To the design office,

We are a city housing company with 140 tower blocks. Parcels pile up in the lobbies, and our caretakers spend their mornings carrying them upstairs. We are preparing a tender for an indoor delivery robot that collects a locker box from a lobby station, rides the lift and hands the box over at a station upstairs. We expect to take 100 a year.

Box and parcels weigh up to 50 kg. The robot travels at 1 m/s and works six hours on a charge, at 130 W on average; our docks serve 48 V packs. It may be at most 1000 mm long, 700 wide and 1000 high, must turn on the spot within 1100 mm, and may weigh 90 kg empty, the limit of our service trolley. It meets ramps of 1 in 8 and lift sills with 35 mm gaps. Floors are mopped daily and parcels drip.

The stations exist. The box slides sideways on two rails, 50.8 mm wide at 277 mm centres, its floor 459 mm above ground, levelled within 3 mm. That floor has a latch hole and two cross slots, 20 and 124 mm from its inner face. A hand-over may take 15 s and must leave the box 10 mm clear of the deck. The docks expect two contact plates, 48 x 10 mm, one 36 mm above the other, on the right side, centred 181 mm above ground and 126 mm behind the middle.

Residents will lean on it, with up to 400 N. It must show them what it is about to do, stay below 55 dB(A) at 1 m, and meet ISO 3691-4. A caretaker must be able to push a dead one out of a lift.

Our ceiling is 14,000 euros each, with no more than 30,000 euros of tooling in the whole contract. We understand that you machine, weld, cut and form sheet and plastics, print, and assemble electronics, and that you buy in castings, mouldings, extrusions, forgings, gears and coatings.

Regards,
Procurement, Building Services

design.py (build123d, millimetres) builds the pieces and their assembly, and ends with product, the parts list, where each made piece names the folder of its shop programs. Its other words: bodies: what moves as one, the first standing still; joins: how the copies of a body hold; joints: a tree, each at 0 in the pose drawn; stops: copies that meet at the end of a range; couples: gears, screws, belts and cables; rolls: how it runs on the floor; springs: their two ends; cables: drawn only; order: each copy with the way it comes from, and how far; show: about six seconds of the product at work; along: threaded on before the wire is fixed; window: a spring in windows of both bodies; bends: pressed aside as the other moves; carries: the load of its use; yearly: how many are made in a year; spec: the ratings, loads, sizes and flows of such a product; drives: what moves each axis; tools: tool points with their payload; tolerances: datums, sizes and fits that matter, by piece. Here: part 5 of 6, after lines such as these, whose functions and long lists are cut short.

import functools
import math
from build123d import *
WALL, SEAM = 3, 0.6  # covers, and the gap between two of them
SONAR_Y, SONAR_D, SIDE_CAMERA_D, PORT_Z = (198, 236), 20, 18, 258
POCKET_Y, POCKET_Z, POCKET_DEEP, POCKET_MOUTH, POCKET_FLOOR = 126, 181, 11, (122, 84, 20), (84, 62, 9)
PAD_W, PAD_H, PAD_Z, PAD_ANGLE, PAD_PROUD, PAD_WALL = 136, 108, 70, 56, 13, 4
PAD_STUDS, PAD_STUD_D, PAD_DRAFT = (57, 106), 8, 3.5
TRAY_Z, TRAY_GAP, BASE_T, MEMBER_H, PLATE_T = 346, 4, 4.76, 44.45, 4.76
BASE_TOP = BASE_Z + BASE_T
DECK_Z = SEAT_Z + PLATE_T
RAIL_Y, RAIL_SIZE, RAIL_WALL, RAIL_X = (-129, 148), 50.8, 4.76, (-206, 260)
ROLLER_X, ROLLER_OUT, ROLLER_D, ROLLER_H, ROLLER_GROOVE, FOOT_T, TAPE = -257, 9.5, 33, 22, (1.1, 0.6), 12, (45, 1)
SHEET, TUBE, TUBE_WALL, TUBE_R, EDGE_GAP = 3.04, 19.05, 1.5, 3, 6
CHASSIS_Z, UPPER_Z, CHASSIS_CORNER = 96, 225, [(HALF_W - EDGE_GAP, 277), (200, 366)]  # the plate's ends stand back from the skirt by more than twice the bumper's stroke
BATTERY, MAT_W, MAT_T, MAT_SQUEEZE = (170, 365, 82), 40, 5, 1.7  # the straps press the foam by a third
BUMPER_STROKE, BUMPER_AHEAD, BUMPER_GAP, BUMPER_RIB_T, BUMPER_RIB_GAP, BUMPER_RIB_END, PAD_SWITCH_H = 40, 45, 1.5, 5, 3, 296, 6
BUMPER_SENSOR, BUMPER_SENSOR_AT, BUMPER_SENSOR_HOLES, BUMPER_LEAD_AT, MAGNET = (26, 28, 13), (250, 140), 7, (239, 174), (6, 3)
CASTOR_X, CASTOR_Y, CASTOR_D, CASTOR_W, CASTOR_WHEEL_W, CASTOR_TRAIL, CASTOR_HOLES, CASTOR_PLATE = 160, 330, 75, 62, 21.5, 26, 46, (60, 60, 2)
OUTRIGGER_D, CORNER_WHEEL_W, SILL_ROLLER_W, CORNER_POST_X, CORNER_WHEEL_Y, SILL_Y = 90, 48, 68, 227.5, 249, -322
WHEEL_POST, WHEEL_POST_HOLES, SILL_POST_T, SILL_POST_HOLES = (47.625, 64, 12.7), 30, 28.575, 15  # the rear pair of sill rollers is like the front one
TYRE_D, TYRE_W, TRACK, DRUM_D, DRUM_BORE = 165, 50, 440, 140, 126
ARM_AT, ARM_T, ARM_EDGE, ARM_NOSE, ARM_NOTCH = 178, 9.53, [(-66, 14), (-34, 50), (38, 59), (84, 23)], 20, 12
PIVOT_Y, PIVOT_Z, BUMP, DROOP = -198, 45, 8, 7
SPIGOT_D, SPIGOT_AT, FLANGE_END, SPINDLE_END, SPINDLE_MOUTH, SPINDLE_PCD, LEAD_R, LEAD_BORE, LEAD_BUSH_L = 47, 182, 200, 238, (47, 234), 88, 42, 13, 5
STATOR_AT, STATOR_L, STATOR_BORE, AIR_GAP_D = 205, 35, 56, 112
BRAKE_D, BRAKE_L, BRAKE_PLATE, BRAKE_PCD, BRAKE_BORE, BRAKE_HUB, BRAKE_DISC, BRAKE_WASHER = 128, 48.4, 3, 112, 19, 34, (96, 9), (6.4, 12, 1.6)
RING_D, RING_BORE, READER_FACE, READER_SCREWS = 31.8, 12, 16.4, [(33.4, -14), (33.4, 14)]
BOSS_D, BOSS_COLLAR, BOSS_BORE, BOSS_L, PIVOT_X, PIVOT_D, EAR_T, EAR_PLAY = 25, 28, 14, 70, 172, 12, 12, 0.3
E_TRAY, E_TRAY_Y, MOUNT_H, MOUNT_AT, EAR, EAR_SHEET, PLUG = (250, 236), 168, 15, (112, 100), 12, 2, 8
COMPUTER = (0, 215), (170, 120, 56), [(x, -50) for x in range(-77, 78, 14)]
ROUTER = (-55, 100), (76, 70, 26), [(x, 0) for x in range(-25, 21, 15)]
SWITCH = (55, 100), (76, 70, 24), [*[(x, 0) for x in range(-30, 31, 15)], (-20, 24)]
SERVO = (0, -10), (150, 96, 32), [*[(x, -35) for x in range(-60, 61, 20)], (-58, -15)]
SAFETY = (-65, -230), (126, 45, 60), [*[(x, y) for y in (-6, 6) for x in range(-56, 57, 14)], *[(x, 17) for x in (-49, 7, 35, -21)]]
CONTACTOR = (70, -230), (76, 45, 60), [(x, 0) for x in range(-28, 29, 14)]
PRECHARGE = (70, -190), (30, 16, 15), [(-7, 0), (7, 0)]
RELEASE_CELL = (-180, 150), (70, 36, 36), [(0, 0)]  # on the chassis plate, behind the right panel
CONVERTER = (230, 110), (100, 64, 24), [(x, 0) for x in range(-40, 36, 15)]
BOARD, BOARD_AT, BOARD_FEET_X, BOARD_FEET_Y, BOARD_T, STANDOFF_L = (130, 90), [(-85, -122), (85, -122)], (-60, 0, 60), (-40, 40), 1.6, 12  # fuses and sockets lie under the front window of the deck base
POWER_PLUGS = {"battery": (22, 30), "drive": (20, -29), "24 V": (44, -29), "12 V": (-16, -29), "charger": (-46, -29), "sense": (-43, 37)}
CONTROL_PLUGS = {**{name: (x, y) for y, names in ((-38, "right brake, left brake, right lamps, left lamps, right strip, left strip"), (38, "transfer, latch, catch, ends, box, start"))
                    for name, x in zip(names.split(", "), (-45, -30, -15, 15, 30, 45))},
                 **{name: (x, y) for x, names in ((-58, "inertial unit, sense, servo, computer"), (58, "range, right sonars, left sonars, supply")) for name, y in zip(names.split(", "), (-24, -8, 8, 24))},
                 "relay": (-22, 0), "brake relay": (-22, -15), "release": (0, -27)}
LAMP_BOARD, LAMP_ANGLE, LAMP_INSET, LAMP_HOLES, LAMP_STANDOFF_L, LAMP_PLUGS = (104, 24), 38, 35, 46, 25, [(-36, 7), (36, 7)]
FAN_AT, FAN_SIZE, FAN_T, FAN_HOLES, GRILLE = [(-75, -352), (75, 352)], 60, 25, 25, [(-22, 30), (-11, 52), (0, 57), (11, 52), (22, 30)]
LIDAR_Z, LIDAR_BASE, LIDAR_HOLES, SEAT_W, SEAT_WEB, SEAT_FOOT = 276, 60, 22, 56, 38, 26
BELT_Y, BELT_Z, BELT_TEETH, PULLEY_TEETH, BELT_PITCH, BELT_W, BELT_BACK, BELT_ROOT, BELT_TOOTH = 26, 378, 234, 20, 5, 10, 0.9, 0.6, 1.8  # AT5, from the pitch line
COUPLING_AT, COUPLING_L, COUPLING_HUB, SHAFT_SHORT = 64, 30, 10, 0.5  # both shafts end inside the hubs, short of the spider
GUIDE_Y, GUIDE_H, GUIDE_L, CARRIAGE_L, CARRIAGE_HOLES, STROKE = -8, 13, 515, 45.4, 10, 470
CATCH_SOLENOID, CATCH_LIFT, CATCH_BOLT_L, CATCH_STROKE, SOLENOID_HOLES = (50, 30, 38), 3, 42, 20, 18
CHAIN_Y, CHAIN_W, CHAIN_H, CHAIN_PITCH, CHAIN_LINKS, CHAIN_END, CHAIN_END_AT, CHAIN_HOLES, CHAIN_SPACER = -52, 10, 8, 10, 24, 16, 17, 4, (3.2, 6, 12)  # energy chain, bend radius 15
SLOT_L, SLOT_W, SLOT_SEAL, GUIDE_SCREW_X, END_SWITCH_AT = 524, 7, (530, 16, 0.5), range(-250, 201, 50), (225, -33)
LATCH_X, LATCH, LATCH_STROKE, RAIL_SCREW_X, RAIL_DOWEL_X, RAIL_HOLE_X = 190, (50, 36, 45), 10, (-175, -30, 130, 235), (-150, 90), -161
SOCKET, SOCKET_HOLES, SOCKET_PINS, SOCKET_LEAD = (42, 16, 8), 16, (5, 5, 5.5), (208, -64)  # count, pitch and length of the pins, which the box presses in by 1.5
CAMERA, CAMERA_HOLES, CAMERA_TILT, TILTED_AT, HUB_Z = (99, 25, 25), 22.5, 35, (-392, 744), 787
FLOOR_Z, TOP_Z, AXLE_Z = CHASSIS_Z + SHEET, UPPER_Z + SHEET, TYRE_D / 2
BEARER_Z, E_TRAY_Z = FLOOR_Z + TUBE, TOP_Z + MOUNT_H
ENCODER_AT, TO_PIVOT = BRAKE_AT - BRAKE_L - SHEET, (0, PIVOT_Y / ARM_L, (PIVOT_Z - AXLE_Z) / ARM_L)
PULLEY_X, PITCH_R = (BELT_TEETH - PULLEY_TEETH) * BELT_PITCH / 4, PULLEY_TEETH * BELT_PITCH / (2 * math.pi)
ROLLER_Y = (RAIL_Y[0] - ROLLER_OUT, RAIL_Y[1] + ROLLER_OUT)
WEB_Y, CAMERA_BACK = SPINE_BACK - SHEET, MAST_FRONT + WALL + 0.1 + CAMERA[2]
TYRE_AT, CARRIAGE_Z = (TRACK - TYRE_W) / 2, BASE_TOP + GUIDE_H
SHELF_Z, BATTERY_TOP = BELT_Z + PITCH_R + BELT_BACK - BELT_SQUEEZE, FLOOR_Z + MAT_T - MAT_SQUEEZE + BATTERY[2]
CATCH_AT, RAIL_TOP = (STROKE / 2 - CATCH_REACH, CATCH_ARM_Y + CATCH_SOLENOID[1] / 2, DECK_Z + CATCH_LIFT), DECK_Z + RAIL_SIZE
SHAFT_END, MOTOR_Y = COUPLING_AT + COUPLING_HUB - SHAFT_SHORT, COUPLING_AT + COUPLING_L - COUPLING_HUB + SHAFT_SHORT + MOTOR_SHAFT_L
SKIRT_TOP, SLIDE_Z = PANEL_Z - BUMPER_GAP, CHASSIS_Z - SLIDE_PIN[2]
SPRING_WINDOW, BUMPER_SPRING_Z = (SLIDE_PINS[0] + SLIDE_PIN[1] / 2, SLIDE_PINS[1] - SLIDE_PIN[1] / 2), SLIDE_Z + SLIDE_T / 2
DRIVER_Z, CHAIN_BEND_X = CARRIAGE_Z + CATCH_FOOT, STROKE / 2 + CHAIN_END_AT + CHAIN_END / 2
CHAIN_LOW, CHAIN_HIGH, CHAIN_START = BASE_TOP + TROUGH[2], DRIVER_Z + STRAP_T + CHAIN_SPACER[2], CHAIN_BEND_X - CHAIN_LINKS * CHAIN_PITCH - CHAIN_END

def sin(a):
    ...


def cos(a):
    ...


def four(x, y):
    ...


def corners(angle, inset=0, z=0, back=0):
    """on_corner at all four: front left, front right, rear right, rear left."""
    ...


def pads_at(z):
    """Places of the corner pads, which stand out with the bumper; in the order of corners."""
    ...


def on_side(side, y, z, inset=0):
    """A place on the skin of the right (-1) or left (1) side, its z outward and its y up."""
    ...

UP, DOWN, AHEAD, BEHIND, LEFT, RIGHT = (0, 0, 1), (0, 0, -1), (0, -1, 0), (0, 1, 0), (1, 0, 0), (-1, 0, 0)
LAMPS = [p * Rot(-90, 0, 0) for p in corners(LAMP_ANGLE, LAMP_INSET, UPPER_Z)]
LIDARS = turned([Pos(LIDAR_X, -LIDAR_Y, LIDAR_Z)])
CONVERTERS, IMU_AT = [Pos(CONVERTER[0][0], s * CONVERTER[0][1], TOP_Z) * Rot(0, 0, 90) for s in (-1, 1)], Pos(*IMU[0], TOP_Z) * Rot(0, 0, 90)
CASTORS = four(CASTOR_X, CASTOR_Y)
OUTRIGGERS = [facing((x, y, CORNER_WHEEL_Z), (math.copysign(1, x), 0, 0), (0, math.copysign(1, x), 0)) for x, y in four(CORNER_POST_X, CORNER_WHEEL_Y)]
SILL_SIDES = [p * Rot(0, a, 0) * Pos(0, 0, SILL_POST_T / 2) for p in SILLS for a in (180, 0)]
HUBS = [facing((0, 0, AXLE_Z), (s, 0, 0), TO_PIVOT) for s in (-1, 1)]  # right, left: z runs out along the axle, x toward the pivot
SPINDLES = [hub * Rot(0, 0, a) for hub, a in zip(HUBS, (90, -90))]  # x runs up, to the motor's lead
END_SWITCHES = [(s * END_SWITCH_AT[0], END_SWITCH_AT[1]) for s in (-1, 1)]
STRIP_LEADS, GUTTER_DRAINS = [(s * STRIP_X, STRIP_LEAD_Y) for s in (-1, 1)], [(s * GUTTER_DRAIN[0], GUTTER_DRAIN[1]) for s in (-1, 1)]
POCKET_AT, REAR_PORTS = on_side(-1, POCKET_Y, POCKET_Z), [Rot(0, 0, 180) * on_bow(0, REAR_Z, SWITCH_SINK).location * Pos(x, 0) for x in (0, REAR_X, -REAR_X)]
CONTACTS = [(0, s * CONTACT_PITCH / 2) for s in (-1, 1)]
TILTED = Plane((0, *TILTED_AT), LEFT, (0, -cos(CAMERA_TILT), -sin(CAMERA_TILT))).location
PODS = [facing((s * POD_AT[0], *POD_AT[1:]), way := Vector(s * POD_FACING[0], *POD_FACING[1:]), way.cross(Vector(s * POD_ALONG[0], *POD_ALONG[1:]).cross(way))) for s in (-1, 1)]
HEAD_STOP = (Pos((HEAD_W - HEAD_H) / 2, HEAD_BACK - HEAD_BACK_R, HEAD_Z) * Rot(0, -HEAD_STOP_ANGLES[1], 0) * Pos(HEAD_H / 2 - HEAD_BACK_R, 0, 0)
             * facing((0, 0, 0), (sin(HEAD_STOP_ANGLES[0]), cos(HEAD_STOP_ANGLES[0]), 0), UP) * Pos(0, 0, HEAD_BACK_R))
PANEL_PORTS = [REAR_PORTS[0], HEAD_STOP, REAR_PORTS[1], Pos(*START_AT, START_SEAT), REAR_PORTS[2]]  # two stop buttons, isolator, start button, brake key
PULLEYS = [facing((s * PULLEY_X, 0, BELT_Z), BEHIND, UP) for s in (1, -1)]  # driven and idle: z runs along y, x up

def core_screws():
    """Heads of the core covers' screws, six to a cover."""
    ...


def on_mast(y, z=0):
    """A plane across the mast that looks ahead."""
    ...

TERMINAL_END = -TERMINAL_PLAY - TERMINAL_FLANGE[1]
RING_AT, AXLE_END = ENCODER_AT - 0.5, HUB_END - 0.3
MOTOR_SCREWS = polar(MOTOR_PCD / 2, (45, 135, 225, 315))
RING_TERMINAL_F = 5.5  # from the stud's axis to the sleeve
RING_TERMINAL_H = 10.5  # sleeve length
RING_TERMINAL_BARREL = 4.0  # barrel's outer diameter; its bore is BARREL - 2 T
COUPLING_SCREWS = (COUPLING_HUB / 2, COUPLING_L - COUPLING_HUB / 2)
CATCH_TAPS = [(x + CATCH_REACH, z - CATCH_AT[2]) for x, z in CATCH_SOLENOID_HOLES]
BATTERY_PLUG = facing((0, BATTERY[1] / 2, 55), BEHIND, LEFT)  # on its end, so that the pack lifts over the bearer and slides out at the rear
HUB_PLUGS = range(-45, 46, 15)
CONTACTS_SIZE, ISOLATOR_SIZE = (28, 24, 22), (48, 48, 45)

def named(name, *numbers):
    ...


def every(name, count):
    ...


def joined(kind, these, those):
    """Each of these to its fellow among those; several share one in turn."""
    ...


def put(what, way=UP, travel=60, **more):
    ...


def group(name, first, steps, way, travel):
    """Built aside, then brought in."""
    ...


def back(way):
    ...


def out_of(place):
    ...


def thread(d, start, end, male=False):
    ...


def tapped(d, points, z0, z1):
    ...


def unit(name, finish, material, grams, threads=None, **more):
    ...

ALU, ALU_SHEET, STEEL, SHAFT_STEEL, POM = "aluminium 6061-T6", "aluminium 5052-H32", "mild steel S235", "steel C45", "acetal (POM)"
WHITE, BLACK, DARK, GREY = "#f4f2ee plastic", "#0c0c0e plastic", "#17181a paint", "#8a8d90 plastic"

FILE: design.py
CASTOR, HUB_MOTOR = "plate castor with twin wheels of 75, height 96, 75 kg", "frameless outer-rotor servo motor 126 x 35, 48 V, 9.8 N m at 7 A, 20 N m peak, Hall sensors"
BRAKE, ENCODER = "spring-applied holding brake 24 V 30 W, 16 N m, keyed bore 19, 128 x 48.4, with friction plate", "magnetic ring encoder with read head 5 V, 12800 steps, bore 12"
GUIDE, GEAR_MOTOR = "profile rail and carriage miniature 12, long, 515 long, 3.72 kN", "planetary gear motor 24 V 35 W with encoder, 100 to 1, 3 N m at 60 rpm"
SOLENOID, CATCH_UNIT = (f"solenoid bolt actuator 24 V 12 W, stroke {stroke}, spring {way}, with position sensor" for stroke, way in ((LATCH_STROKE, "engaged"), (CATCH_STROKE, "returned")))
RING_TERMINAL, CHAIN = "crimp ring terminal M3, blue, 1.5-2.5 mm2", "energy chain (cable carrier) 10 x 8, bend radius 15, 29 links, harnessed with a four-core chain cable"
M8_STUD, BARREL, RING_NUT = [thread(8, (0, 0, -2.8), (0, 0, -13), True)], [thread(22, (0, 0, -13), (0, 0, -0.5), True)], [thread(22, (0, 0, -14), (0, 0, -3.1))]
UNITS = {
    "Castor plate": unit(CASTOR, "zinc steel", "zinc steel", 116), "Castor hood": unit(CASTOR, BLACK, "pa6", 67), "Castor wheel": unit(CASTOR, BLACK, "pa6", 51),
    "Wheel shim": unit("shim ring DIN 988 12 x 18 x 1", "steel", "steel", 1.1), "Sill shim": unit("shim ring DIN 988 16 x 22 x 1", "steel", "steel", 1.4),
    "Sill circlip": unit("shaft circlip DIN 471 16 x 1, groove 15.2 x 1.1", "blackened steel", "spring steel", 0.8, flexible=True),
    "Spring rod": unit("shoulder screw 10 x 60, M8, ISO 7379, 12.9", "blackened steel", "alloy steel 12.9", 51, M8_STUD),
    **dict.fromkeys(("Pin circlip", "Wheel circlip"), unit("shaft circlip DIN 471 12 x 1, groove 11.5 x 1.1", "blackened steel", "spring steel", 0.5, flexible=True)),
    "Bore circlip": unit("bore circlip DIN 472 35 x 1.5, groove 37 x 1.6", "blackened steel", "spring steel", 3.3, flexible=True),
    "Bush": unit("flanged plain bush 12 x 14 x 12, flange 20, plastic", "dark grey plastic", "filled pa6 with solid lubricant", 1),
    "Key": unit("parallel key DIN6885 A 5 x 5 x 14, steel C45", "steel", "steel C45", 2.5), "Disc key": unit("parallel key DIN6885 A 6 x 6 x 14, steel C45", "steel", "steel C45", 3.6),
    "Stator": unit(HUB_MOTOR, "copper", "electrical steel and copper", 1700), "Rotor": unit(HUB_MOTOR, "steel", "steel and NdFeB", 615),
    "Hub seal": unit("rotary shaft seal DIN 3760 A 110 x 130 x 12, NBR", "black rubber", "rubber NBR", 95),
    "Tyre": unit("solid polyurethane tyre 165 x 50, bore 140, 80 Shore A", "black rubber", "polyurethane rubber", 330),
    "Brake": unit(BRAKE, "zinc steel", STEEL, 2624), "Brake disc": unit(BRAKE, "dark grey paint", "steel hub, aluminium disc with linings", 255),
    "Encoder ring": unit(ENCODER, "blackened steel", STEEL, 70, [thread(3, (11, 0, RING_AT - 14), (6, 0, RING_AT - 14))]), "Encoder reader": unit(ENCODER, "zinc", "zinc die casting", 32),
    "Battery": unit("lithium battery pack 48 V 20 Ah, with protection, thermistor, 40 A fuse and handle", "#24406e plastic", "lithium cells in ABS", 6500),
    "Grommet": unit("rubber grommet for a 30 hole, bore 24, panel 3", "black rubber", "rubber", 3),
    "Bumper grommet": unit("rubber grommet for an 18 hole, bore 12, panel 3", "black rubber", "rubber", 2),
    "Lead grommet": unit("rubber grommet for a 12 hole, bore 9, panel 4.8", "black rubber", "rubber", 0.6),
    "Lead bush": unit("slit rubber sealing insert for a 13 hole, cable 5", "black rubber", "rubber", 0.7), "Latch bush": unit("slit rubber sealing insert for a 16 hole, cable 3", "black rubber", "rubber", 1.1),
    "Socket grommet": unit("slit rubber grommet for a 16 hole, bore 4.2, panel 4.8", "black rubber", "rubber", 2),
    "Servo drive": unit("two-axis servo drive 48 V, 2 x 15 A peak, CAN, quick stop input, safe torque off, encoder outputs", DARK, "aluminium", 520),
    "Safety controller": unit("configurable safety controller 24 V 4 W, 20 safe inputs, 4 safe outputs with delay, 8 field-select outputs, speed monitor for two encoders, Ethernet", "#e6c21e plastic", "pa6", 290),
    "Contactor": unit("DC contactor 48 V 50 A, coil 24 V, with mirror contact and precharge contact", GREY, "pa6", 330),
    "Precharge resistor": unit("aluminium-housed resistor 47 ohm 25 W", "aluminium", "aluminium", 16),
    "Release cell": unit("primary lithium battery pack 24 V 1.5 Ah, with protection and 4 A fuse", "#24406e plastic", "lithium cells in ABS", 150),
    "Inertial unit": unit("inertial sensor unit 5 V, six axes", "#d86a1c paint", "aluminium", 25),
    "Converter 24 V": unit("DC converter 48 V to 24 V 8 A, fused outputs", "aluminium", "aluminium", 290),
    "Converter 12 V": unit("DC converter 48 V to 12 V 10 A, fused outputs", "aluminium", "aluminium", 290),
    "Fan": unit("fan 60 x 25, 24 V 2 W", BLACK, "PBT", 55),
    "Rubber mount": unit("rubber buffer mount 15 x 15 M4, two tapped holes", "black rubber", "rubber and steel", 7, tapped(4, [(0, 0)], 0, 6) + tapped(4, [(0, 0)], MOUNT_H, MOUNT_H - 6)),
    "Computer": unit("fanless computer 12 V 40 W, with USB 3, Ethernet, CAN and audio", "dark grey paint", "aluminium", 1300),
    "Router": unit("Wi-Fi and 4G router 12 V 5 W", "aluminium", "aluminium", 130), "Network switch": unit("Ethernet switch 24 V, five ports, two of them powered", "dark grey paint", "steel", 160),
    "Lidar": unit("2D lidar 24 V 3 W, 270 degrees, 25 m, Ethernet, two protective-field outputs, four inputs that switch its field sets", BLACK, "aluminium and PC", 170, tapped(3, four(LIDAR_HOLES, LIDAR_HOLES), 0, 6)),
    "Bumper switch": unit("sealed bumper contact switch 16 mm, 24 V, self-adhesive", "black rubber", "rubber", 3),
    "Bumper sensor": unit("two-channel magnetic safety switch 24 V, closed within 5 of its magnet", "#e6c21e plastic", "PBT", 18),
    "Slide sleeve": unit("spacer sleeve 4.3 x 8 x 15", "steel", "stainless steel", 4.2), "Chain spacer": unit("spacer sleeve 3.2 x 6 x 12", "aluminium", "aluminium", 0.7),
    "Lug tape": unit("double-sided acrylic foam tape 20 x 2, cut to length", GREY, "acrylic foam", 2),
    "Energy chain": unit(CHAIN, BLACK, "pa6", 24), "Energy chain end": unit(CHAIN, BLACK, "pa6", 1.5),
    "Docking sensor": unit("infrared docking sensor 5 V, USB", BLACK, "ABS", 18), "Radar": unit("60 GHz radar sensor 5 V, USB", BLACK, "ABS", 18),
    "Ring terminal": unit(RING_TERMINAL, "tin", "copper, tinned", 0.59), "Terminal sleeve": unit(RING_TERMINAL, "blue plastic", "pvc", 0.09),
    "Stop button": unit("emergency stop operator 22 mm, 40 mm head, twist release", "red plastic", "pa6", 28, BARREL),
    "Stop contacts": unit("contact block 2 NC 24 V with ring nut M22", GREY, "pa6", 32, RING_NUT),
    "Isolator knob": unit("rotary isolator operator 22 mm", BLACK, "pa6", 20, BARREL), "Isolator": unit("two-pole isolator switch block 48 V 40 A with ring nut M22", GREY, "pa6", 120, RING_NUT),
    "Start button": unit("flush push button operator 22 mm", "#8f8c88 paint", "stainless steel", 22, BARREL), "Start contacts": unit("contact block 2 NO 24 V with ring nut M22", GREY, "pa6", 22, RING_NUT),
    "Brake key": unit("key switch operator 22 mm, two positions", BLACK, "zinc die casting", 45, BARREL), "Key contacts": unit("contact block 1 NO 1 NC 24 V 6 A with ring nut M22", GREY, "pa6", 32, RING_NUT),
    "Sonar": unit("ultrasonic sensor 20 mm, 24 V, bus", BLACK, "PBT", 14), "Side camera": unit("wide-angle camera 5 V, USB", BLACK, "aluminium", 25),
    "Antenna": unit("self-adhesive Wi-Fi and 4G antenna", BLACK, "polyimide", 3),
    "Tray spacer": unit("spacer sleeve 4.3 x 10 x 4", "aluminium", "aluminium", 0.7), "Pulley spacer": unit("spacer sleeve 8.2 x 12 x 5", "steel", "steel", 2.4),
    "Bearing spacer": unit("spacer sleeve 18.5 x 21.8 x 8", "aluminium", "aluminium", 2.3),
    "Camera spacer": unit("spacer sleeve 3.2 x 8, cut to length", "aluminium", "aluminium", 2.4), "Roller shim": unit("shim ring 8 x 10.5 x 1", "steel", "steel", 0.3),
    "Light strip": unit("self-adhesive LED strip 24 V 2 W, 500 long", "#58c4d8 plastic", "silicone", 9),
    "Guide rail": unit(GUIDE, "steel", "bearing steel", 335), "Carriage": unit(GUIDE, "steel", "bearing steel", 54, tapped(3, four(CARRIAGE_HOLES, CARRIAGE_HOLES), GUIDE_H, GUIDE_H - 3.5)),
    "Buffer": unit("rubber bump stop 10 x 12, stud M4", "black rubber", "rubber and steel", 2, [thread(4, (0, 0, 0), (0, 0, -4), True)]),
    "End stop post": unit("spacer sleeve 4.3 x 8 x 15", "steel", "stainless steel", 4.2), "End stop buffer": unit("polyurethane tube 10 x 8, 95 Shore A, cut to length", "black rubber", "polyurethane rubber", 0.5),
    "End switch": unit("inductive proximity switch 24 V, flat, range 4 mm, NPN open collector", "#e6c21e plastic", "PBT", 12),
    "Pulley": unit("timing pulley AT5, 20 teeth, 10 mm belt, bore 8", "aluminium", "aluminium 6061", 34, [thread(4, (4, 0, 3), (11.5, 0, 3))]),
    "Belt": unit("timing belt AT5, 10 wide, endless, 1170 long, 234 teeth", "black rubber", "rubber", 39, flexible=True),
    "Coupling": unit("jaw coupling 20 x 30, bores 8, 5 N m, 10 N m peak", "aluminium", "aluminium", 19, [thread(4, (4, 0, z), (10, 0, z)) for z in COUPLING_SCREWS]),
    "Gear motor": unit(GEAR_MOTOR, "steel", "steel and zinc", 409, tapped(3, MOTOR_SCREWS, 0, 7)), "Motor shaft": unit(GEAR_MOTOR, "steel", "steel C45", 11),
    "Card reader": unit("RFID card reader 5 V, USB, self-adhesive", WHITE, "ABS", 12),
    "Rail plug": unit("ribbed rubber plug for square tube 50.8", "black rubber", "rubber EPDM", 11),
    **{f"{end} slide tape": unit(f"self-adhesive UHMW-PE slide tape 45 x 1, cut to length{more}", "#2a2b2d plastic", "UHMW-PE", 20) for end, more in (("Front", " and punched"), ("Rear", ""))},
    "Slot seal": unit("self-adhesive rubber sealing lip 16 x 0.5, cut to length", "black rubber", "rubber EPDM", 5, flexible=True),
    "Catch solenoid": unit(CATCH_UNIT, DARK, "steel and copper", 250, [thread(4, (x, -CATCH_SOLENOID[1] / 2, z), (x, 9 - CATCH_SOLENOID[1] / 2, z)) for x, z in CATCH_TAPS]),
    "Catch bolt": unit(CATCH_UNIT, "steel", "stainless steel", 38),
    "Latch": unit(SOLENOID, "zinc steel", "steel and copper", 330, tapped(4, [(-SOLENOID_HOLES, 0), (SOLENOID_HOLES, 0)], 0, 9)), "Latch bolt": unit(SOLENOID, "steel", "stainless steel", 42),
    "Box socket": unit("spring-pin connector, five ways, 24 V 3 A", BLACK, "PBT", 9, tapped(3, [(-SOCKET_HOLES, 0), (SOCKET_HOLES, 0)], 0, 7)),
    "Depth camera": unit("stereo depth camera 5 V 2 W, USB 3", BLACK, "aluminium", 72, tapped(3, [(-CAMERA_HOLES, 0), (CAMERA_HOLES, 0)], 0, 6.5)),
    "Range sensor": unit("two-head range sensor 5 V", BLACK, "FR4", 12), "Speaker": unit("loudspeaker 50 mm, 8 ohm, 3 W", BLACK, "steel", 45),
    "Head hub": unit("USB 3 hub module with 12 V supply, five ports, self-adhesive", BLACK, "ABS", 20), "Pod camera": unit("time-of-flight camera 5 V, USB", "#5a4018 plastic", "aluminium", 24),
    "Eye display": unit("round display 48 mm, 5 V 1 W, USB", "#6fb4cc plastic", "glass and FR4", 26), "Eye glass": unit("domed watch glass 74 mm", "clear", "glass", 11),
    "Head camera": unit("wide-angle board camera 5 V, USB", BLACK, "FR4", 10),
}

SIDES, OUTBOARD = ("right", "left"), (RIGHT, LEFT)
CORNERS = ("front right", "front left", "rear right", "rear left")
bodies, joints, joins = {"frame": []}, [], []


def moving(name, copies, on, at, axis, kind="hinge", **more):
    bodies[name] = copies
    joints.append({"name": name, "type": kind, "on": on, "moves": name, "at": list(at), "axis": list(axis), **more})


def parts(k, singles, **counts):
    """The copies of the k-th of several like assemblies: one of each single, and so many of the others."""
    return [f"{name}-{k + 1}" for name in singles.split(", ") if name] + [f"{name.replace('_', ' ')}-{k * n + i + 1}" for name, n in counts.items() for i in range(n)]

for k, side in enumerate(SIDES):
    s = 2 * k - 1
    moving(f"{side} arm", parts(k, "Arm plate, Arm boss, Spring tab, Spindle, Lead bush, Stator, Outer spacer, Bore circlip, Brake, Encoder plate, Encoder reader", Bush=2, Spindle_screw=4, Hub_bearing_outer=2, Brake_washer=3, Brake_screw=3, Reader_screw=2),
           "frame", (s * PIVOT_X, PIVOT_Y, PIVOT_Z), LEFT, range=[-DROOP, BUMP])
    moving(f"{side} wheel", parts(k, "Axle, Inner spacer, Hub spacer, Drum, Rotor, Hub seal, Tyre, End washer, Hub screw with thread lock, Brake disc, Encoder ring, Ring set screw, Key, Disc key", Hub_bearing_inner=2),
           f"{side} arm", (s * TRACK / 2, 0, AXLE_Z), LEFT)
    moving(("front", "rear")[k] + " rail roller", parts(k, "Roller", Roller_bearing_outer=2), "frame", (ROLLER_X, ROLLER_Y[k], DECK_Z + FOOT_T + ROLLER_H / 2), UP)
for k, corner in enumerate(CORNERS):
    x, y = CASTORS[k]
    moving(f"{corner} swivel", parts(k, "Castor hood"), "frame", (x, y, CHASSIS_Z), UP)
    for i in (0, 1):
        moving(f"{corner} castor {i + 1}", named("Castor wheel", 2 * k + i + 1), f"{corner} swivel", (x, y + CASTOR_TRAIL, CASTOR_D / 2), LEFT)
    moving(f"{corner} outrigger", parts(k, "Corner wheel"), "frame", (OUTRIGGERS[k] * Pos(0, 0, WHEEL_POST[2] + CORNER_WHEEL_W / 2)).position, LEFT)
    moving(f"{corner} sill roller", parts(k, "Sill roller"), "frame", (SILL_SIDES[k] * Pos(0, 0, SILL_ROLLER_W / 2)).position, LEFT)
moving("drive pulley", parts(0, "Pulley, Pulley shaft, Pulley spacer, Coupling, Motor shaft", Pulley_bearing_inner=2) + named("Set screw", 1, 3, 4), "frame", (PULLEY_X, BELT_Y, BELT_Z), BEHIND)
moving("idle pulley", parts(1, "Pulley, Pulley shaft, Pulley spacer, Set screw", Pulley_bearing_inner=2), "frame", (-PULLEY_X, BELT_Y, BELT_Z), BEHIND)
moving("transfer", parts(0, "Carriage, Catch, Belt clamp, Catch arm, Catch solenoid, Chain driver, Energy chain end", Catch_screw=2, Driver_screw=2, Chain_spacer=2, Chain_end_screw=2, Clamp_screw=2, Arm_screw=4, Solenoid_screw=2),
       "frame", (STROKE / 2, GUIDE_Y, CARRIAGE_Z), LEFT, "slide", range=[-STROKE, 0])
moving("catch", named("Catch bolt"), "transfer", (*CATCH_AT[:2], CATCH_AT[2] + CATCH_SOLENOID[2]), UP, "slide", range=[0, CATCH_STROKE])  # it rises into a slot in the box's floor, and drops when the transfer stands
moving("latch", named("Latch bolt"), "frame", (LATCH_X, RAIL_Y[0], DECK_Z + LATCH[2]), UP, "slide", range=[-LATCH_STROKE, 0])
moving("bumper", parts(0, "", End_skirt=2, Side_skirt=2, Bumper_rib=2, Bumper_slide=2, Bumper_magnet=2, Corner_pad=4, Bumper_switch=4), "frame", (0, 0, BUMPER_SPRING_Z), BEHIND, "slide",
       range=[-BUMPER_STROKE, BUMPER_STROKE])

joins += joined("weld", named("Cross tube", 1, 2) + every("Side tube", 2) + every("Bearer", 2), named("Chassis plate"))
joins += joined("weld", every("Post", 4), named("Cross tube", 1, 2)) + joined("weld", every("Post", 4), named("Cross tube", 3, 4))
joins += [[a, b, "weld"] for these, those in ((every("Side tube", 2), named("Cross tube", 1, 2) + every("Bearer", 2)), (every("Upper rail", 2), named("Cross tube", 3, 4))) for a in these for b in those]
joins += joined("weld", every("Stub tube", 8), named("Chassis plate")) + joined("weld", every("Stub tube", 8), named("Cross tube", 1, 2, 1, 2)) + joined("weld", every("Rail sleeve", 6), every("Upper rail", 2))
joins += joined("weld", every("Arm boss", 2), every("Arm plate", 2)) + joined("weld", every("Spring tab", 2), every("Arm plate", 2))
for kind, name, count, host, hosts in (
        ("press", "Bush", 4, "Arm boss", 2), ("press", "Hub bearing outer", 4, "Spindle", 2), ("press", "Hub bearing inner", 4, "Axle", 2), ("press", "Hub seal", 2, "Drum", 2),
        ("press", "Lead bush", 2, "Spindle", 2), ("press", "Strap nut", 4, "Battery strap", 2), ("press", "Pivot dowel", 4, "Pivot block", 2),
        ("press", "Wheel axle", 4, "Wheel post", 4), ("press", "Sill axle", 2, "Sill post", 2), ("glue", "Battery pad", 2, "Bearer", 2), ("press", "Hanger nut", 4, "Top plate", 1),
        ("glue", "Bumper rib", 2, "End skirt", 2), ("glue", "Bumper slide", 2, "Side skirt", 2), ("glue", "Bumper magnet", 2, "Bumper slide", 2), ("glue", "Lug tape", 6, "Cover lug", 6),
        ("glue", "Lidar gasket", 2, "Shoulder", 1), ("glue", "Window dam", 2, "Deck base", 1), ("press", "Latch bush", 1, "Deck plate", 1), ("press", "Idler dowel", 2, "Deck base", 1), ("glue", "End stop buffer", 2, "End stop post", 2),
        ("glue", "Slot seal", 2, "Deck plate", 1), ("glue", "Front slide tape", 1, "Front rail", 1), ("glue", "Rear slide tape", 1, "Rear rail", 1), ("glue", "Docking sensor", 1, "Side band", 1),
        ("press", "Roller bearing outer", 4, "Roller", 2), ("press", "Board standoff", 12, "Top plate", 1), ("press", "Lamp standoff", 8, "Top plate", 1),
        ("press", "Pulley bearing inner", 4, "Pulley shaft", 2), ("press", "Roller bearing inner", 4, "Roller pin", 2), ("glue", "Battery mat", 2, "Chassis plate", 1),
        ("press", "Rail dowel", 4, "Deck plate", 1), ("glue", "Stator", 2, "Spindle", 2), ("glue", "Rotor", 2, "Drum", 2), ("glue", "Tyre", 2, "Drum", 2), ("glue", "Stop ring", 2, "Spring seat", 2),
        ("snap", "Corner pad", 4, "End skirt", 2), ("glue", "Bumper switch", 4, "End skirt", 2), ("glue", "Front window", 1, "Front cover", 1), ("glue", "Radar", 1, "Front window", 1),
        ("glue", "Switch well", 1, "Rear cover", 1), ("glue", "Lens", 4, "End band", 2), ("glue", "Sonar", 8, "Side band", 2), ("glue", "Side camera", 2, "Side band", 2), ("glue", "Antenna", 2, "Side band", 2),
        ("glue", "Light strip", 2, "Deck tray", 1), ("glue", "Card reader", 1, "Deck shell", 1), ("glue", "Camera hood", 1, "Mast front", 1), ("glue", "Speaker", 1, "Mast front", 1),
        ("glue", "Head hub", 1, "Spine", 1), ("glue", "Pod camera", 2, "Head shell", 1), ("glue", "Face window", 1, "Face shell", 1), ("glue", "Eye bezel", 2, "Face shell", 1), ("glue", "Eye glass", 2, "Eye bezel", 2)):
    joins += joined(kind, every(name, count), every(host, hosts))
joins += joined("press", named("Stop ring", 3, 4), every("Spring rod", 2)) + joined("press", every("Rail plug", 2), ["Front rail-1", "Rear rail-1"])
joins += joined("glue", every("Gutter dam", 4), ["Deck base-1", "Deck tray-1"])
joins += joined("press", every("Pulley bearing outer", 4), ["Pulley block-1", "Idler block-1"])
joins += joined("press", every("Insert", 10), 4 * ["Mast front-1"] + 2 * ["Head shell-1"] + 4 * ["Face shell-1"])  # the inserts are melted in

# Right, left, front and rear: each cover with the way from which it goes on, and the lugs to which it is bonded
COVERS = [("Right panel-1", RIGHT, named("Cover lug", 1, 2, 3)), ("Left panel-1", LEFT, named("Cover lug", 4, 5, 6)), ("Front cover-1", AHEAD, named("Cover hanger", 1, 2)), ("Rear cover-1", BEHIND, named("Cover hanger", 3, 4))]
BANDS = [("Side band-1", RIGHT, named("Band lug", 1, 2, 3)), ("Side band-2", LEFT, named("Band lug", 4, 5, 6)), ("End band-1", AHEAD, named("Band lug", 7, 8)), ("End band-2", BEHIND, named("Band lug", 9, 10))]
TAPES = {cover: parts(k, "", Lug_tape=3) for k, (cover, _, _) in enumerate(COVERS[:2])}
joins += [[lug, cover, "glue"] for cover, _, lugs in COVERS + BANDS for lug in TAPES.get(cover, lugs)]
joins += [[rib, skirt, "glue"] for rib in every("Bumper rib", 2) for skirt in every("Side skirt", 2)]
PAD_WAYS, LENS_WAYS = [out_of(p) for p in corners(PAD_ANGLE)], [out_of(p) for p in corners(LAMP_ANGLE)]
FITTINGS = {
    **{f"End band-{k + 1}": [put(f"Lens-{i + 1}", LENS_WAYS[i], 60) for i in (2 * k, 2 * k + 1)] for k in (0, 1)},
    **{f"Side band-{k + 1}": [put(parts(k, "Side camera, Antenna", Sonar=4) + ["Docking sensor-1"] * (k == 0), back(OUTBOARD[k]), 30)] for k in (0, 1)},
    "Right panel-1": [put("Contact block-1", RIGHT), put(every("Contact", 2) + every("Block screw", 4), RIGHT), put(every("Terminal bush", 2) + every("Block nut", 4), LEFT),
                      *[put(parts(k, "Ring terminal, Terminal sleeve"), LEFT) for k in (0, 1)], put(every("Terminal screw", 2), LEFT)],
    "Front cover-1": [put("Front window-1", BEHIND), put("Radar-1", BEHIND)],
    "Rear cover-1": [put("Switch well-1", AHEAD), put(["Stop button-1", "Isolator knob-1", "Brake key-1"], BEHIND), put(["Stop contacts-1", "Isolator-1", "Key contacts-1"], AHEAD)],
}


def cover_steps(sets):
    return [step for cover, way, lugs in sets for step in group(cover.lower().replace("-", " "), cover, [
        *[put(names, back(way), 40) for names in (TAPES.get(cover), lugs) if names], *FITTINGS.get(cover, [])], way, 200)]


def bumper_steps():
    """The ring is bonded in a jig, and comes up from below; for service it drops past the castors when they are turned inward."""
    return [*group("bumper", "Side skirt-1", [
        put("Bumper slide-1", LEFT), put(every("Bumper rib", 2), LEFT), put("Side skirt-2", LEFT), put("Bumper slide-2", RIGHT), put("End skirt-1", AHEAD), put("End skirt-2", BEHIND),
        put("Bumper magnet-1", LEFT), put("Bumper magnet-2", RIGHT), *[put(f"{name}-{k + 1}", way, 50) for k, way in enumerate(PAD_WAYS) for name in ("Bumper switch", "Corner pad")]], DOWN, 140),
        put(every("Slide sleeve", 6) + every("Bumper sensor", 2), DOWN), put(every("Bumper spring", 2), DOWN), put(every("Slide keeper", 2), DOWN), put(every("Keeper screw", 6) + every("Sensor screw", 4), DOWN)]


def drive_steps(k):
    out, inward = OUTBOARD[k], back(OUTBOARD[k])
    bearings = [[f"Hub bearing {r}-{2 * k + i}" for r in ("outer", "inner")] for i in (1, 2)]
    return group(f"{SIDES[k]} drive", parts(k, "Spindle"), [
        put(bearings[0], out), put(parts(k, "Outer spacer, Inner spacer"), out), put(bearings[1], out), put(parts(k, "Bore circlip"), out), put(parts(k, "Axle"), inward, 80),
        put(parts(k, "Lead bush"), out), put(parts(k, "Stator"), out), put(parts(k, "Hub spacer"), out), put(parts(k, "Key"), out, 20),
        *group(f"{SIDES[k]} drum", parts(k, "Drum"), [put(parts(k, "Rotor"), inward), put(parts(k, "Tyre"), out)], out, 70),
        put(parts(k, "End washer"), out), put(parts(k, "Hub screw with thread lock"), out), put(parts(k, "Hub seal"), inward, 100),
        *group(f"{SIDES[k]} arm", parts(k, "Arm plate"), [put(parts(k, "Arm boss"), inward), put(parts(k, "Spring tab"), inward), put(f"Bush-{2 * k + 1}", inward), put(f"Bush-{2 * k + 2}", out)], inward, 130),
        put(parts(k, "", Spindle_screw=4), inward), put(parts(k, "Disc key"), TO_PIVOT, 20), put(parts(k, "Brake, Brake disc"), inward, 80), put(parts(k, "Encoder plate"), inward),
        put(parts(k, "", Brake_washer=3), inward), put(parts(k, "", Brake_screw=3), inward, 80), put(parts(k, "Encoder ring, Encoder reader"), inward), put(parts(k, "", Reader_screw=2), inward), put(parts(k, "Ring set screw"), TO_PIVOT, 12),
        *group(f"{SIDES[k]} fork", parts(k, "Pivot block"), [put(parts(k, "", Pivot_dowel=2))], UP, 60), put(parts(k, "Pivot pin"), out, 130), put(parts(k, "Pin circlip"), inward, 20),
        *group(f"{SIDES[k]} rod", parts(k, "Spring rod"), [put(parts(k, "Rod washer"), UP, 100), put(f"Stop ring-{k + 3}", UP, 100)], DOWN, 110), put(parts(k, "Spring"), UP, 90),
        *group(f"{SIDES[k]} seat", parts(k, "Spring seat"), [put(parts(k, "Stop ring"), DOWN)], UP, 150)], DOWN, 220)


def wheel_steps(k, kind, wheel, way):
    return [put(f"{kind} shim-{2 * k + 1}", way, 70), put(f"{wheel}-{k + 1}", way, 70), put(f"{kind} shim-{2 * k + 2}", way, 20), put(f"{kind} circlip-{k + 1}", way, 20)]


def pulley_steps(k):
    """The bearings go on the shaft by their inner rings, then into the block by their outer rings."""
    front, rear = [[f"Pulley bearing {r}-{2 * k + i}" for r in ("outer", "inner")] for i in (1, 2)]
    return [*group(f"pulley shaft {k + 1}", parts(k, "Pulley shaft"), [put(rear, AHEAD), put(parts(k, "Bearing spacer"), AHEAD), put(front, AHEAD)], BEHIND, 60), put(parts(k, "Pulley spacer"), AHEAD)]


def roller_steps(k):
    low, high = [[f"Roller bearing {r}-{2 * k + i}" for r in ("outer", "inner")] for i in (1, 2)]
    return group(f"roller {k + 1}", parts(k, "Roller"), [put(high), put(parts(k, "Roller pin")), put(low, DOWN), put(parts(k, "Roller shim"), DOWN)], UP, 60)


# Every screw in a tapped metal hole is set in medium thread lock, the shoulder screws in strong.
# Frame and arms are coated after welding, before anything is screwed or pressed to them. The side tubes' welds skip the tapped holes of the bumper's switches.
# The pulley bearings' outer rings are set in retaining compound.
# A mandrel in the axle's end guides the drum over the stator against the magnets' pull.
# The deck plate is bedded on the shell, and rails and screws on the deck plate, in a sealant that stays soft.
order = [
    {"put": ["Chassis plate-1"]}, put(named("Cross tube", 1, 2)), put(every("Side tube", 2)), put(every("Bearer", 2)), put(every("Post", 4), UP, 120), put(every("Stub tube", 8)),
    put(named("Cross tube", 3, 4)), put(every("Upper rail", 2)), put(every("Rail sleeve", 6)), put(every("Bumper grommet", 2)),
    *[step for k, corner in enumerate(CORNERS) for step in group(f"{corner} wheel", parts(k, "Wheel post"), [
        put(parts(k, "Wheel axle"), back(OUTBOARD[k % 2]), 70), *wheel_steps(k, "Wheel", "Corner wheel", OUTBOARD[k % 2])], DOWN, 100)],
    *[step for k in (0, 1) for step in group(f"sill rollers {k + 1}", parts(k, "Sill post"), [
        put(parts(k, "Sill axle"), LEFT, 110), *[fitting for i in (0, 1) for fitting in wheel_steps(2 * k + i, "Sill", "Sill roller", OUTBOARD[i])]], DOWN, 100)], put(every("Post screw", 16), UP, 40),
    *drive_steps(0), *drive_steps(1), put(every("Pivot block screw", 8), UP, 40), put(every("Seat screw", 2)),
    put(every("Battery mat", 2), UP, 140), {"put": ["Release cell-1"], "path": [[0, 0, 40], [-150, 0, 0]]}, put(every("Battery pad", 2) + named("Unit screw with thread lock", 21, 22), UP, 140), put("Battery-1", UP, 140),
    *[step for k in (0, 1) for step in group(f"strap {k + 1}", parts(k, "Battery strap"), [put(parts(k, "", Strap_nut=2))], UP, 140)], put(every("Strap screw", 4), DOWN),
    *cover_steps(COVERS[:2]), put(every("Cover screw", 6), DOWN), *bumper_steps(),
    *[put(parts(k, "Castor plate, Castor hood", Castor_wheel=2), DOWN, 100) for k in range(4)], put(every("Castor screw", 16), UP, 40),
    *[{"put": [f"Castor nut-{4 * k + i}" for k in range(4) for i in pair], "path": [[0, 0, -7.5], [way, 0, 0], [0, 0, -100]]} for pair, way in (((1, 3), -20), ((2, 4), 20))],
    *group("upper bay", "Top plate-1", [
        put(every("Board standoff", 12) + every("Lamp standoff", 8), DOWN), put(every("Grommet", 5) + every("Hanger nut", 4)), put(every("Pillar", 4) + every("Rubber mount", 4)), put(every("Pillar screw", 4) + every("Mount screw", 4), DOWN),
        put(["Power board-1", "Control board-1", *every("Lamp board", 4)]), put(every("Board screw", 20)), put("Electronics tray-1"), put(named("Mount screw", 5, 6, 7, 8)),
        put(parts(0, "Servo drive, Safety controller, Contactor, Precharge resistor, Inertial unit, Converter 24 V, Converter 12 V, Computer, Router, Network switch", Fan=2), UP, 90), put(every("Unit screw with thread lock", 20) + every("Fan screw", 4), UP, 90), put(every("Fan nut", 4), DOWN),
        *[step for k in (0, 1) for step in group(f"lidar {k + 1}", parts(k, "Lidar seat"), [put(parts(k, "Lidar")), put(parts(k, "", Lidar_screw=4), DOWN)], UP, 90)], put(every("Lidar seat screw", 4), UP, 130),
        *cover_steps(BANDS), put(every("Band screw", 10), DOWN)], UP, 60),
    put(every("Riser", 4), UP, 130), put(every("Riser bolt", 4), DOWN, 170),
    *cover_steps(COVERS[2:]), put(every("Hanger screw", 4), DOWN, 120),
    put("Shoulder-1", UP, 90), put(every("Core bracket", 4) + every("Lidar gasket", 2)), put(named("Pillar screw", 5, 6, 7, 8)), put(every("Core cover", 2)),
    *[put(f"Core screw-{i + 1}", out_of(place), 12) for i, place in enumerate(core_screws())],
    *group("deck", "Deck base-1", [
        put(["Guide rail-1", "Carriage-1"]), put(every("Guide screw", len(GUIDE_SCREW_X))), put(every("End stop post", 2) + every("End switch", 2) + every("Lead grommet", 2) + every("Gutter dam", 2)),
        put(every("Idler dowel", 2) + every("Window dam", 2) + every("End stop buffer", 2) + ["Chain trough-1"]), put(every("End switch screw", 4) + every("End stop screw", 2) + ["Trough screw-1"]),
        *group("motor", "Motor bracket-1", [put(["Gear motor-1", "Motor shaft-1"], BEHIND), put(every("Motor screw", 4), AHEAD)], UP, 60), put(every("Bracket screw", 2)), put("Coupling-1", AHEAD),
        *[step for k, block in enumerate(("Pulley block-1", "Idler block-1")) for step in group(f"pulley {k + 1}", block, [*pulley_steps(k), put(parts(k, "Pulley"), AHEAD)], (AHEAD, UP)[k], (SHAFT_END - COUPLING_AT + 0.3, 60)[k])],
        put(["Jack block-1", *every("Idler washer", 2)]), put(every("Pulley block screw", 4), DOWN), put(every("Set screw", 4) + every("Idler screw", 2)),
        put("Catch-1", UP, 70), put("Chain driver-1"), put(every("Catch screw", 2) + every("Driver screw", 2), UP, 70),
        {"put": ["Belt-1"], "in_place": "wound"},  # the endless belt is laid on with the idler slid inward
        put("Belt clamp-1"), put(every("Clamp screw", 2)), put("Jack screw-1", LEFT, 40), put("Catch arm-1"), put(every("Arm screw", 4), AHEAD, 15),
        put(every("Chain spacer", 2)), {"put": ["Energy chain-1", "Energy chain end-1"], "path": [[CHAIN_BEND_X - CHAIN_START, 0, 0]]}, put(every("Chain screw", 2) + every("Chain end screw", 2)),
        put(every("Cross member", 2)), put(every("Deck pillar", 6) + every("Corner pillar", 4)), put(every("Member screw", 10), DOWN),
        put(every("Tray spacer", 6), DOWN), *group("tray", "Deck tray-1", [put(named("Gutter dam", 3, 4))], DOWN, 60), put(every("Tray screw", 6) + every("Light strip", 2), DOWN)], UP, 80),
    *group("mast frame", "Mast plate-1", [put(["Mast foot-1", "Right saddle-1", "Left saddle-1"], UP, 80), put(every("Saddle screw", 4), UP, 80), put(every("Foot screw", 4), DOWN),
                                          put("Spine-1", AHEAD), put("Spine plate-1", AHEAD), put(every("Spine screw", 4), AHEAD)], UP, 60),
    put(every("Base screw", 2) + every("Mast plate screw", 2)),
    *group("deck shell", "Deck shell-1", [put(["Start button-1", "Card reader-1"]), put("Start contacts-1", DOWN, 80)], UP, 470),
    *group("deck plate", "Deck plate-1", [
        put("Slot seal-1", DOWN), put("Slot seal-2", DOWN), put(every("Rail dowel", 4) + ["Socket grommet-1", "Latch bush-1"]), put(["Latch-1", "Latch bolt-1"]), put(every("Roller foot", 2)),
        *group("box stop", "Box stop-1", [put(["Box socket-1", *every("Buffer", 2)], RIGHT), put(every("Socket screw", 2), LEFT)], UP, 60),
        *[step for k, rail in enumerate(("Front rail-1", "Rear rail-1")) for step in group(rail[:-2].lower(), rail, [put(parts(k, "Rail nose"), RIGHT), put(parts(k, "Rail plug"), LEFT), put(rail.replace("rail", "slide tape"))], UP, 70)],
        *roller_steps(0), *roller_steps(1), put(every("Rail screw", 8) + every("Nose screw", 2) + every("Fitting screw", 2) + every("Stop screw", 2) + every("Roller screw", 2) + every("Deck unit screw", 2), DOWN)], UP, 100),
    put(every("Deck screw", 10), UP, 70), put(["Catch solenoid-1", "Catch bolt-1"]), put(every("Solenoid screw", 2), AHEAD, 15),
    put(every("Camera spacer", 2) + ["Head hub-1"], AHEAD), put("Depth camera-1", AHEAD), put(every("Level camera screw", 2), BEHIND),
    *group("mast front", "Mast front-1", [
        put(every("Insert", 4) + ["Range sensor-1", "Speaker-1"], BEHIND), put(every("Tapping screw", 2), BEHIND),
        *group("hood", "Camera hood-1", [{"put": ["Depth camera-2"], "path": [[0, 0, -6], [0, -60, 0]]}, put(every("Tilted camera screw", 2), back(out_of(TILTED)), 20)], BEHIND, 60)], AHEAD, 70),
    put("Mast rear-1", BEHIND), put(every("Mast screw", 4), BEHIND),
    *group("head", "Head shell-1", [put(named("Insert", 5, 6), AHEAD), put("Stop button-2", out_of(HEAD_STOP)), {"put": ["Stop contacts-2"], "path": [[-12 * v for v in out_of(HEAD_STOP)], [0, -80, 0]]},
                                    *[put(f"Pod camera-{k + 1}", out_of(PODS[k]), 30) for k in (0, 1)]], UP, 60),
    put(named("Head screw", 1, 2), AHEAD),
    *group("face", "Face shell-1", [put(named("Insert", 7, 8, 9, 10) + every("Eye display", 2) + ["Head camera-1"], BEHIND), put(named("Tapping screw", *range(3, 9)), BEHIND), put("Face window-1", AHEAD),
                                    put(every("Eye bezel", 2), AHEAD), put(every("Eye glass", 2), AHEAD)], AHEAD, 60),
    put(named("Head screw", 3, 4, 5, 6), BEHIND, 80),
]


# Harness. An end of a cable is a point, the way out of it, and how far it runs straight if that way is slanted
BEND = 3.4  # radius of a bend, in diameters
SHEATH, RED_CORE, DATA = "black rubber", "red rubber", "grey rubber"


def port(place, at=(0, 0, 0), way=UP, reach=0):
    origin = (place * Pos(*at)).position
    return origin, (place * Pos(*at) * Pos(*way)).position - origin, reach


def plug(unit, k, aside=0, place=None):
    x, y = unit[2][k]
    return port(place or Pos(*unit[0], E_TRAY_Z + SHEET if unit in (COMPUTER, ROUTER, SWITCH) else TOP_Z), (x + aside, y, unit[1][2] + PLUG))


def feed(k, n):
    """A plug of the 24 V (0) or the 12 V converter."""
    return plug(CONVERTER, n, 0, CONVERTERS[k])


def power(name, pole=0):
    return port(Pos(*BOARD_AT[0], UPPER_Z + STANDOFF_L + BOARD_T) * Pos(*POWER_PLUGS[name]), (0, pole, 0))


def control(name, pole=0):
    return port(Pos(*BOARD_AT[1], UPPER_Z + STANDOFF_L + BOARD_T) * Pos(*CONTROL_PLUGS[name]), (pole, 0, 0))


def lamp(k, n):
    return port(LAMPS[k], (*LAMP_PLUGS[n], LAMP_STANDOFF_L + BOARD_T))


def block(k, aside=0, above=0):
    """The terminals behind a panel device."""
    return port(PANEL_PORTS[k], (aside, above, -WALL - 12 - (ISOLATOR_SIZE if k == 2 else CONTACTS_SIZE)[2]), DOWN)


def contact_lug(k):
    return port(POCKET_AT * Pos(*CONTACTS[k], TERMINAL_END - POCKET_DEEP), (RING_TERMINAL_F + RING_TERMINAL_H, 0, -RING_TERMINAL_BARREL / 2), LEFT)


def sonar(side, y, pole):
    return port(on_side(side, y, PORT_Z), (4 * pole * side, 0, -20), DOWN)


def bumper_sensor(side):
    return port(Pos(side * BUMPER_LEAD_AT[0], BUMPER_SENSOR_AT[1] + BUMPER_SENSOR[1] / 2, CHASSIS_Z - BUMPER_SENSOR[2] + 3), way=BEHIND, reach=BUMPER_LEAD_AT[1] - BUMPER_SENSOR_AT[1] - BUMPER_SENSOR[1] / 2)


def hub_port(k):
    return port(on_mast(WEB_Y, HUB_Z).location, (HUB_PLUGS[k], 0, 9))


def at_point(x, y, z, way):
    return port(Pos(x, y, z), way=way)


def straight_runs(points, route, far):
    """route lists the runs: "z320" goes to that height, "x" goes to the x of the far point."""
    for word in route.split():
        points = points + [Vector(*[(float(word[1:]) if word[1:] else there) if axis == word[0] else here for axis, here, there in zip("xyz", points[-1], far)])]
    return points


def rounded_off(on, points, d):
    through = [(points[0], points[1] - points[0])]
    for a, b, c in zip(points, points[1:], points[2:]):
        u, v = (b - a).normalized(), (c - b).normalized()
        half = u.get_angle(v) / 2
        cut = BEND * d * sin(half) / cos(half)
        through += [(b - u * cut, u), (b + (v - u).normalized() * BEND * d * (1 / cos(half) - 1), u + v), (b + v * cut, v)] if half > 5 else [(b, u + v)]
    through.append((points[-1], points[-1] - points[-2]))
    return [[on, [round(x, 2) for x in at], [round(x, 3) for x in way.normalized()]] for at, way in through]


def lead(d, finish, start, end, route):
    head, tail = ([at] + [at + way * reach] * bool(reach) for at, way, reach in (start, end))
    return {"d": d, "finish": finish, "through": rounded_off("frame", straight_runs(head, route, tail[-1]) + tail[::-1], d)}


# The leads of a hub drive follow its arm to the pivot, and hang free from there to the grommet: diameter, start, runs on the arm, place in the grommet
ARM_LEADS = {"motor": (5, port(SPINDLES[1], (LEAD_R, 0, STATOR_AT - 3.5), DOWN), "x180.6 z165 x133 y-85 z120 y-130 z139", (122, -40)),
             "encoder": (3, port(HUBS[1], (READER_FACE + 29, 0, ENCODER_AT - 5), LEFT, 30), "z108 y-130 z130", (116, -49)),
             "brake": (3, at_point(ARM_AT - 40, -BRAKE_D / 2 * cos(25), AXLE_Z + BRAKE_D / 2 * sin(25), AHEAD), "y-130 z130", (128, -49))}


def arm_lead(k, name, end, route):
    d, (at, way, reach), on_arm, (x, y) = ARM_LEADS[name]
    s = 2 * k - 1
    points = [Vector(s * p.X, p.Y, p.Z) for p in straight_runs([at] + [at + way * reach] * bool(reach), on_arm, at)]
    cable = lead(d, SHEATH, at_point(s * x, y, UPPER_Z - 10, UP), end, route)
    return {**cable, "through": rounded_off(f"{SIDES[k]} arm", points, d) + cable["through"]}


def pad_lead(k, end, route):
    """It follows skirt and rib inward, and rises from there in a free bow that takes up the bumper's stroke."""
    at, way, reach = port(pads_at(sum(PAD_STUDS) / 2)[k], way=DOWN, reach=13)
    u, v = math.copysign(1, at.X), math.copysign(1, at.Y)
    points = straight_runs([at, at + way * reach], f"z{SKIRT_TOP - BUMPER_RIB_T - 1.5} y{292 * v} z135", at)
    cable = lead(2.5, SHEATH, at_point(235 * u, 312 * v, 200, (-u, 0, 0)), end, route)
    bow = ["frame", [265 * u, 262 * v, 180], [0, 0, 1]]
    return {**cable, "through": rounded_off("bumper", points, 2.5) + [bow] + cable["through"]}


def catch_lead():
    """It runs along the arm, down inside the arm's slit, and over the driver into the energy chain."""
    start, end = Vector(CATCH_AT) + (CATCH_SOLENOID[0] / 2, -8, 22), Vector(CHAIN_BEND_X - CHAIN_END, CHAIN_Y, CHAIN_HIGH + CHAIN_H / 2)
    points = straight_runs([start, Vector(STROKE / 2, start.Y, start.Z), Vector(STROKE / 2, GUIDE_Y, start.Z - 16)], "z y x", end)
    return {"d": 2.5, "finish": SHEATH, "through": rounded_off("transfer", points, 2.5)}


# 48 V, from the battery (20 Ah, 40 A fuse) and from the dock's contacts (10 A fuse and diode), each through one pole of the isolator, to the power board.
#   20 A fuse, contactor with its precharge resistor, servo drive (15 A peak an axis): both hub motors with their Hall sensors, and both ring encoders at 5 V. The drive holds the robot to 1 m/s2, and to 2.4 in a quick stop.
#   7.5 A and 5 A fuses: the two converters.
# 24 V, 8 A: safety controller, control board, network switch (which powers both lidars), both fans.
#   Emergency stop, which latches: both stop buttons, the brake key and the contactor's mirror contact. It cuts transfer, catch and latch at once and orders a quick stop;
#   after 0.5 s it takes the torque off, and drops the contactor and the brakes' supply (IEC 60204-1, stop category 1). Only the start button resets it.
#   Protective stop, which resets itself 2 s after its cause has gone (ISO 3691-4): the lidars' fields, both bumper sensors and the four pad switches.
#   It orders the quick stop, then takes off torque and brakes' supply; the contactor and the deck's output stay on. A pressed bumper still lets the robot creep back the way it came.
#   The controller switches the lidars' fields by both wheels' encoders: 0.6 m ahead up to 1 m/s, 0.1 m up to 0.3 m/s (doors, lifts), and their like astern and for turning.
#   At the computer's request it grants the docking field, blind on the station's side, under 0.1 m/s; at rest that becomes the hand-over field, the only one that pauses the deck.
#   The control board switches both brakes (1.25 A each), latch, catch, lamps and light strips, drives the transfer motor (bridge, limited to 1.7 A) and reads its encoder, the end switches and the start button.
#   It feeds sonars and box socket (24 V, RS-485; the socket only while a box is latched), range sensor and inertial unit (5 V, serial), and talks CAN to computer and servo drive.
# 24 V, 4 A, from the release cell: the brake key opens the stop circuit and lifts both brakes, so that a dead robot can be pushed away.
# 12 V, 10 A: computer, router and head hub. The computer feeds the cameras of mast and sides, radar, docking sensor and card reader over USB at 5 V, and drives the loudspeaker; the hub feeds the head's cameras and displays.
# Each cable ends in a keyed plug or a crimped lug, and is tied to plate, tube or arm every 150; plugs and ties are not drawn
cables = [
    # 48 V
    lead(4, RED_CORE, port(Pos(0, 0, BATTERY_TOP - BATTERY[2]) * BATTERY_PLUG, (-7.5, 0, PLUG)), block(2, -7.5, -8), "y272.5 x z200 y300 z"),
    lead(4, RED_CORE, block(2, 7.5, -8), power("battery", -3.6), "y207.5 z237.5 y-67.5 z265 y x"),
    lead(4, SHEATH, port(Pos(0, 0, BATTERY_TOP - BATTERY[2]) * BATTERY_PLUG, (7.5, 0, PLUG)), power("battery", 3.6), "y217.5 z235 y42.5 z270 y x"),
    lead(3, RED_CORE, contact_lug(1), block(2, 7.5, 8), "y97.5 z222.5 y255 z x"),
    lead(3, RED_CORE, block(2, -7.5, 8), power("charger", 2.5), "y305 x-55 y210 z235 x-152.5 y z265 x"),

    lead(3, SHEATH, contact_lug(0), power("charger", -2.5), "y97.5 x-260 y120 x-230 z235 y x-152.5 z265 x"),
    lead(4, RED_CORE, power("drive", 3.6), plug(CONTACTOR, 1), "z315 x y"),
    lead(4, RED_CORE, plug(CONTACTOR, 2), plug(SERVO, 2, 3), "z310 y-257.5 x y"),
    lead(2, RED_CORE, plug(CONTACTOR, 0), plug(PRECHARGE, 0), "z305 y x"),
    lead(2, RED_CORE, plug(PRECHARGE, 1), plug(CONTACTOR, 3), "z305 x100 y-215 x y"),
    lead(4, SHEATH, power("drive", -3.6), plug(SERVO, 2, -3), "z280 x-95 z310 y x"),
    lead(5, SHEATH, power("24 V"), feed(0, 0), "z290 x"),
    lead(5, SHEATH, power("12 V"), feed(1, 0), "z290 y x"),
    lead(3, DATA, power("sense"), control("sense"), "z262.5 y x"),
    # Hub drives
    arm_lead(0, "motor", plug(SERVO, 0), "z297.5 y-80 x y"),
    arm_lead(0, "encoder", plug(SERVO, 1), "z285 x-65 y-75 x y"),
    arm_lead(0, "brake", control("right brake"), "z290 y x"),
    arm_lead(1, "motor", plug(SERVO, 6), "z287.5 y-5 x y"),
    arm_lead(1, "encoder", plug(SERVO, 5), "z285 y-75 x y"),
    arm_lead(1, "brake", control("left brake"), "z295 y x"),
    # 24 V and 12 V
    lead(4, SHEATH, feed(0, 5), control("supply"), "z282.5 y-45 x y"),
    lead(3, SHEATH, feed(0, 1), plug(SAFETY, 7), "z292.5 y-212.5 x0 z325 x y"),
    lead(3, SHEATH, feed(0, 4), plug(SWITCH, 4), "z280 x172.5 z305 y x"),
    lead(2, SHEATH, feed(0, 2), port(Pos(*FAN_AT[0], TOP_Z), (FAN_SIZE / 2, 15, FAN_T / 2), LEFT), "z275 x140 y-257.5 z x10 y"),
    lead(2, SHEATH, feed(0, 3), port(Pos(*FAN_AT[1], TOP_Z), (FAN_SIZE / 2, -15, FAN_T / 2), LEFT), "z275 x155 z y35 x130 y"),
    lead(4, SHEATH, feed(1, 5), plug(COMPUTER, 10), "z290 y115 x z330 y"),
    lead(3, SHEATH, feed(1, 3), plug(ROUTER, 2), "z290 y75 x z315 y"),
    lead(3, SHEATH, hub_port(0), feed(1, 1), "y-410 z815 x67.5 z357.5 y-275 z320 y110 z285 x y"),
    # Stop circuit
    lead(4, SHEATH, block(0, -7), plug(SAFETY, 11), "y327.5 z277.5 x y-195 z312.5 y"),
    lead(3, SHEATH, block(0, 7), block(4, -7), "y320 x"),
    lead(4, SHEATH, port(HEAD_STOP, (0, 0, -WALL - 12 - CONTACTS_SIZE[2]), DOWN, 14), plug(SAFETY, 2), "x72.5 z352.5 y-265 x z310 y"),
    pad_lead(0, plug(SAFETY, 3), "x210 y-335 x5 z235 y-260 z287.5 x z307.5 y"),
    pad_lead(1, plug(SAFETY, 0), "x-210 y-335 x-5 z235 x-40 y-260 x z307.5 y"),
    pad_lead(2, plug(SAFETY, 9), "x-210 y117.5 x-235 z280 y x-140 z307.5 x"),
    pad_lead(3, plug(SAFETY, 12), "x140 z217.5 x25 y335 x0 z240 x y-62.5 z305 y"),
    lead(2.5, SHEATH, bumper_sensor(-1), plug(SAFETY, 1), "z190 y130 z289 y-215 x-145 z314 y-255 x y"),
    lead(2.5, SHEATH, bumper_sensor(1), plug(SAFETY, 13), "z130 y225 x z240 y40 z315 y"),
    lead(3, SHEATH, port(LIDARS[0], (-12, LIDAR_BASE / 2, 10), BEHIND), plug(SAFETY, 4), "y-265 x z307.5 y"),
    lead(3, SHEATH, port(LIDARS[1], (-12, LIDAR_BASE / 2, 10), BEHIND), plug(SAFETY, 10), "y285 x z307.5 y"),
    lead(3, DATA, port(LIDARS[0], (12, LIDAR_BASE / 2, 10), BEHIND), plug(SAFETY, 21), "y-180 x150 z336 x y"),  # field selection
    lead(3, DATA, port(LIDARS[1], (12, LIDAR_BASE / 2, 10), BEHIND), plug(SAFETY, 18), "y200 x z320 y"),
    lead(3, DATA, plug(SERVO, 7), plug(SAFETY, 19), "z320 y"),  # both wheels' encoder signals
    lead(4, DATA, plug(SWITCH, 5), plug(SAFETY, 20), "z322 y-60 x y"),  # the computer's request for a field, and the controller's state
    lead(3, SHEATH, plug(SAFETY, 8), plug(CONTACTOR, 4), "z325 x75 y-207.5 x y"),
    lead(3, SHEATH, plug(SAFETY, 15), plug(SERVO, 4), "z320 y x"),
    lead(4, SHEATH, plug(SAFETY, 17), control("relay"), "z310 y x"),
    lead(3, SHEATH, plug(SAFETY, 16), control("brake relay"), "z320 y x"),
    lead(3, SHEATH, block(3, -7), plug(SAFETY, 5), "z352.5 x y-270 z307.5 y"),
    lead(3, SHEATH, block(3, 7), control("start"), "z375 y-277.5 x z302.5 y-157.5 z280 y"),
    lead(3, SHEATH, plug(RELEASE_CELL, 0, 0, Pos(*RELEASE_CELL[0], FLOOR_Z)), block(4, 7, -6), "z197.5 y315 x55 z x"),
    lead(3, SHEATH, block(4, 7, 6), control("release"), "y207.5 x55 z235 x y-72.5 z265 y"),
    # Lamps
    lead(2.5, SHEATH, control("left lamps"), lamp(0, 0), "z270 y-205 x185 y x"),
    lead(2.5, SHEATH, lamp(0, 1), lamp(3, 0), "z292.5 y"),
    lead(2.5, SHEATH, control("right lamps"), lamp(1, 0), "z270 y-205 x y"),
    lead(2.5, SHEATH, lamp(1, 1), lamp(2, 0), "z292.5 x-245 y305 x-185 y x"),
    lead(2.5, SHEATH, at_point(*STRIP_LEADS[0], TRAY_Z, UP), control("right strip"), "z367.5 x92.5 y257.5 z272.5 y-142.5 x y"),
    lead(2.5, SHEATH, at_point(*STRIP_LEADS[1], TRAY_Z, UP), control("left strip"), "z365 x242.5 y80 x147.5 z295 y z270 x"),
    # Deck
    lead(4, SHEATH, port(PULLEYS[0], (0, 0, MOTOR_Y + 115)), control("transfer"), "y252.5 x110 z347.5 x y"),
    lead(3, SHEATH, port(Pos(*END_SWITCHES[0], BASE_TOP), (-14, 0, 7), RIGHT), control("ends", -2), "x-287.5 y-107.5 x z340 y"),
    lead(3, SHEATH, port(Pos(*END_SWITCHES[1], BASE_TOP), (14, 0, 7), LEFT), control("ends", 2), "x287.5 y x130 z340 x"),
    catch_lead(),
    lead(2.5, SHEATH, at_point(CHAIN_START, CHAIN_Y, CHAIN_LOW + 5.5, RIGHT), control("catch"), "x-15 y-102.5 z310 x y"),
    lead(3, SHEATH, at_point(LATCH_X, RAIL_Y[0], DECK_Z, DOWN), control("latch"), "z362 y-152 z385 x125 z345 y x"),  # with a drip loop outside the dam
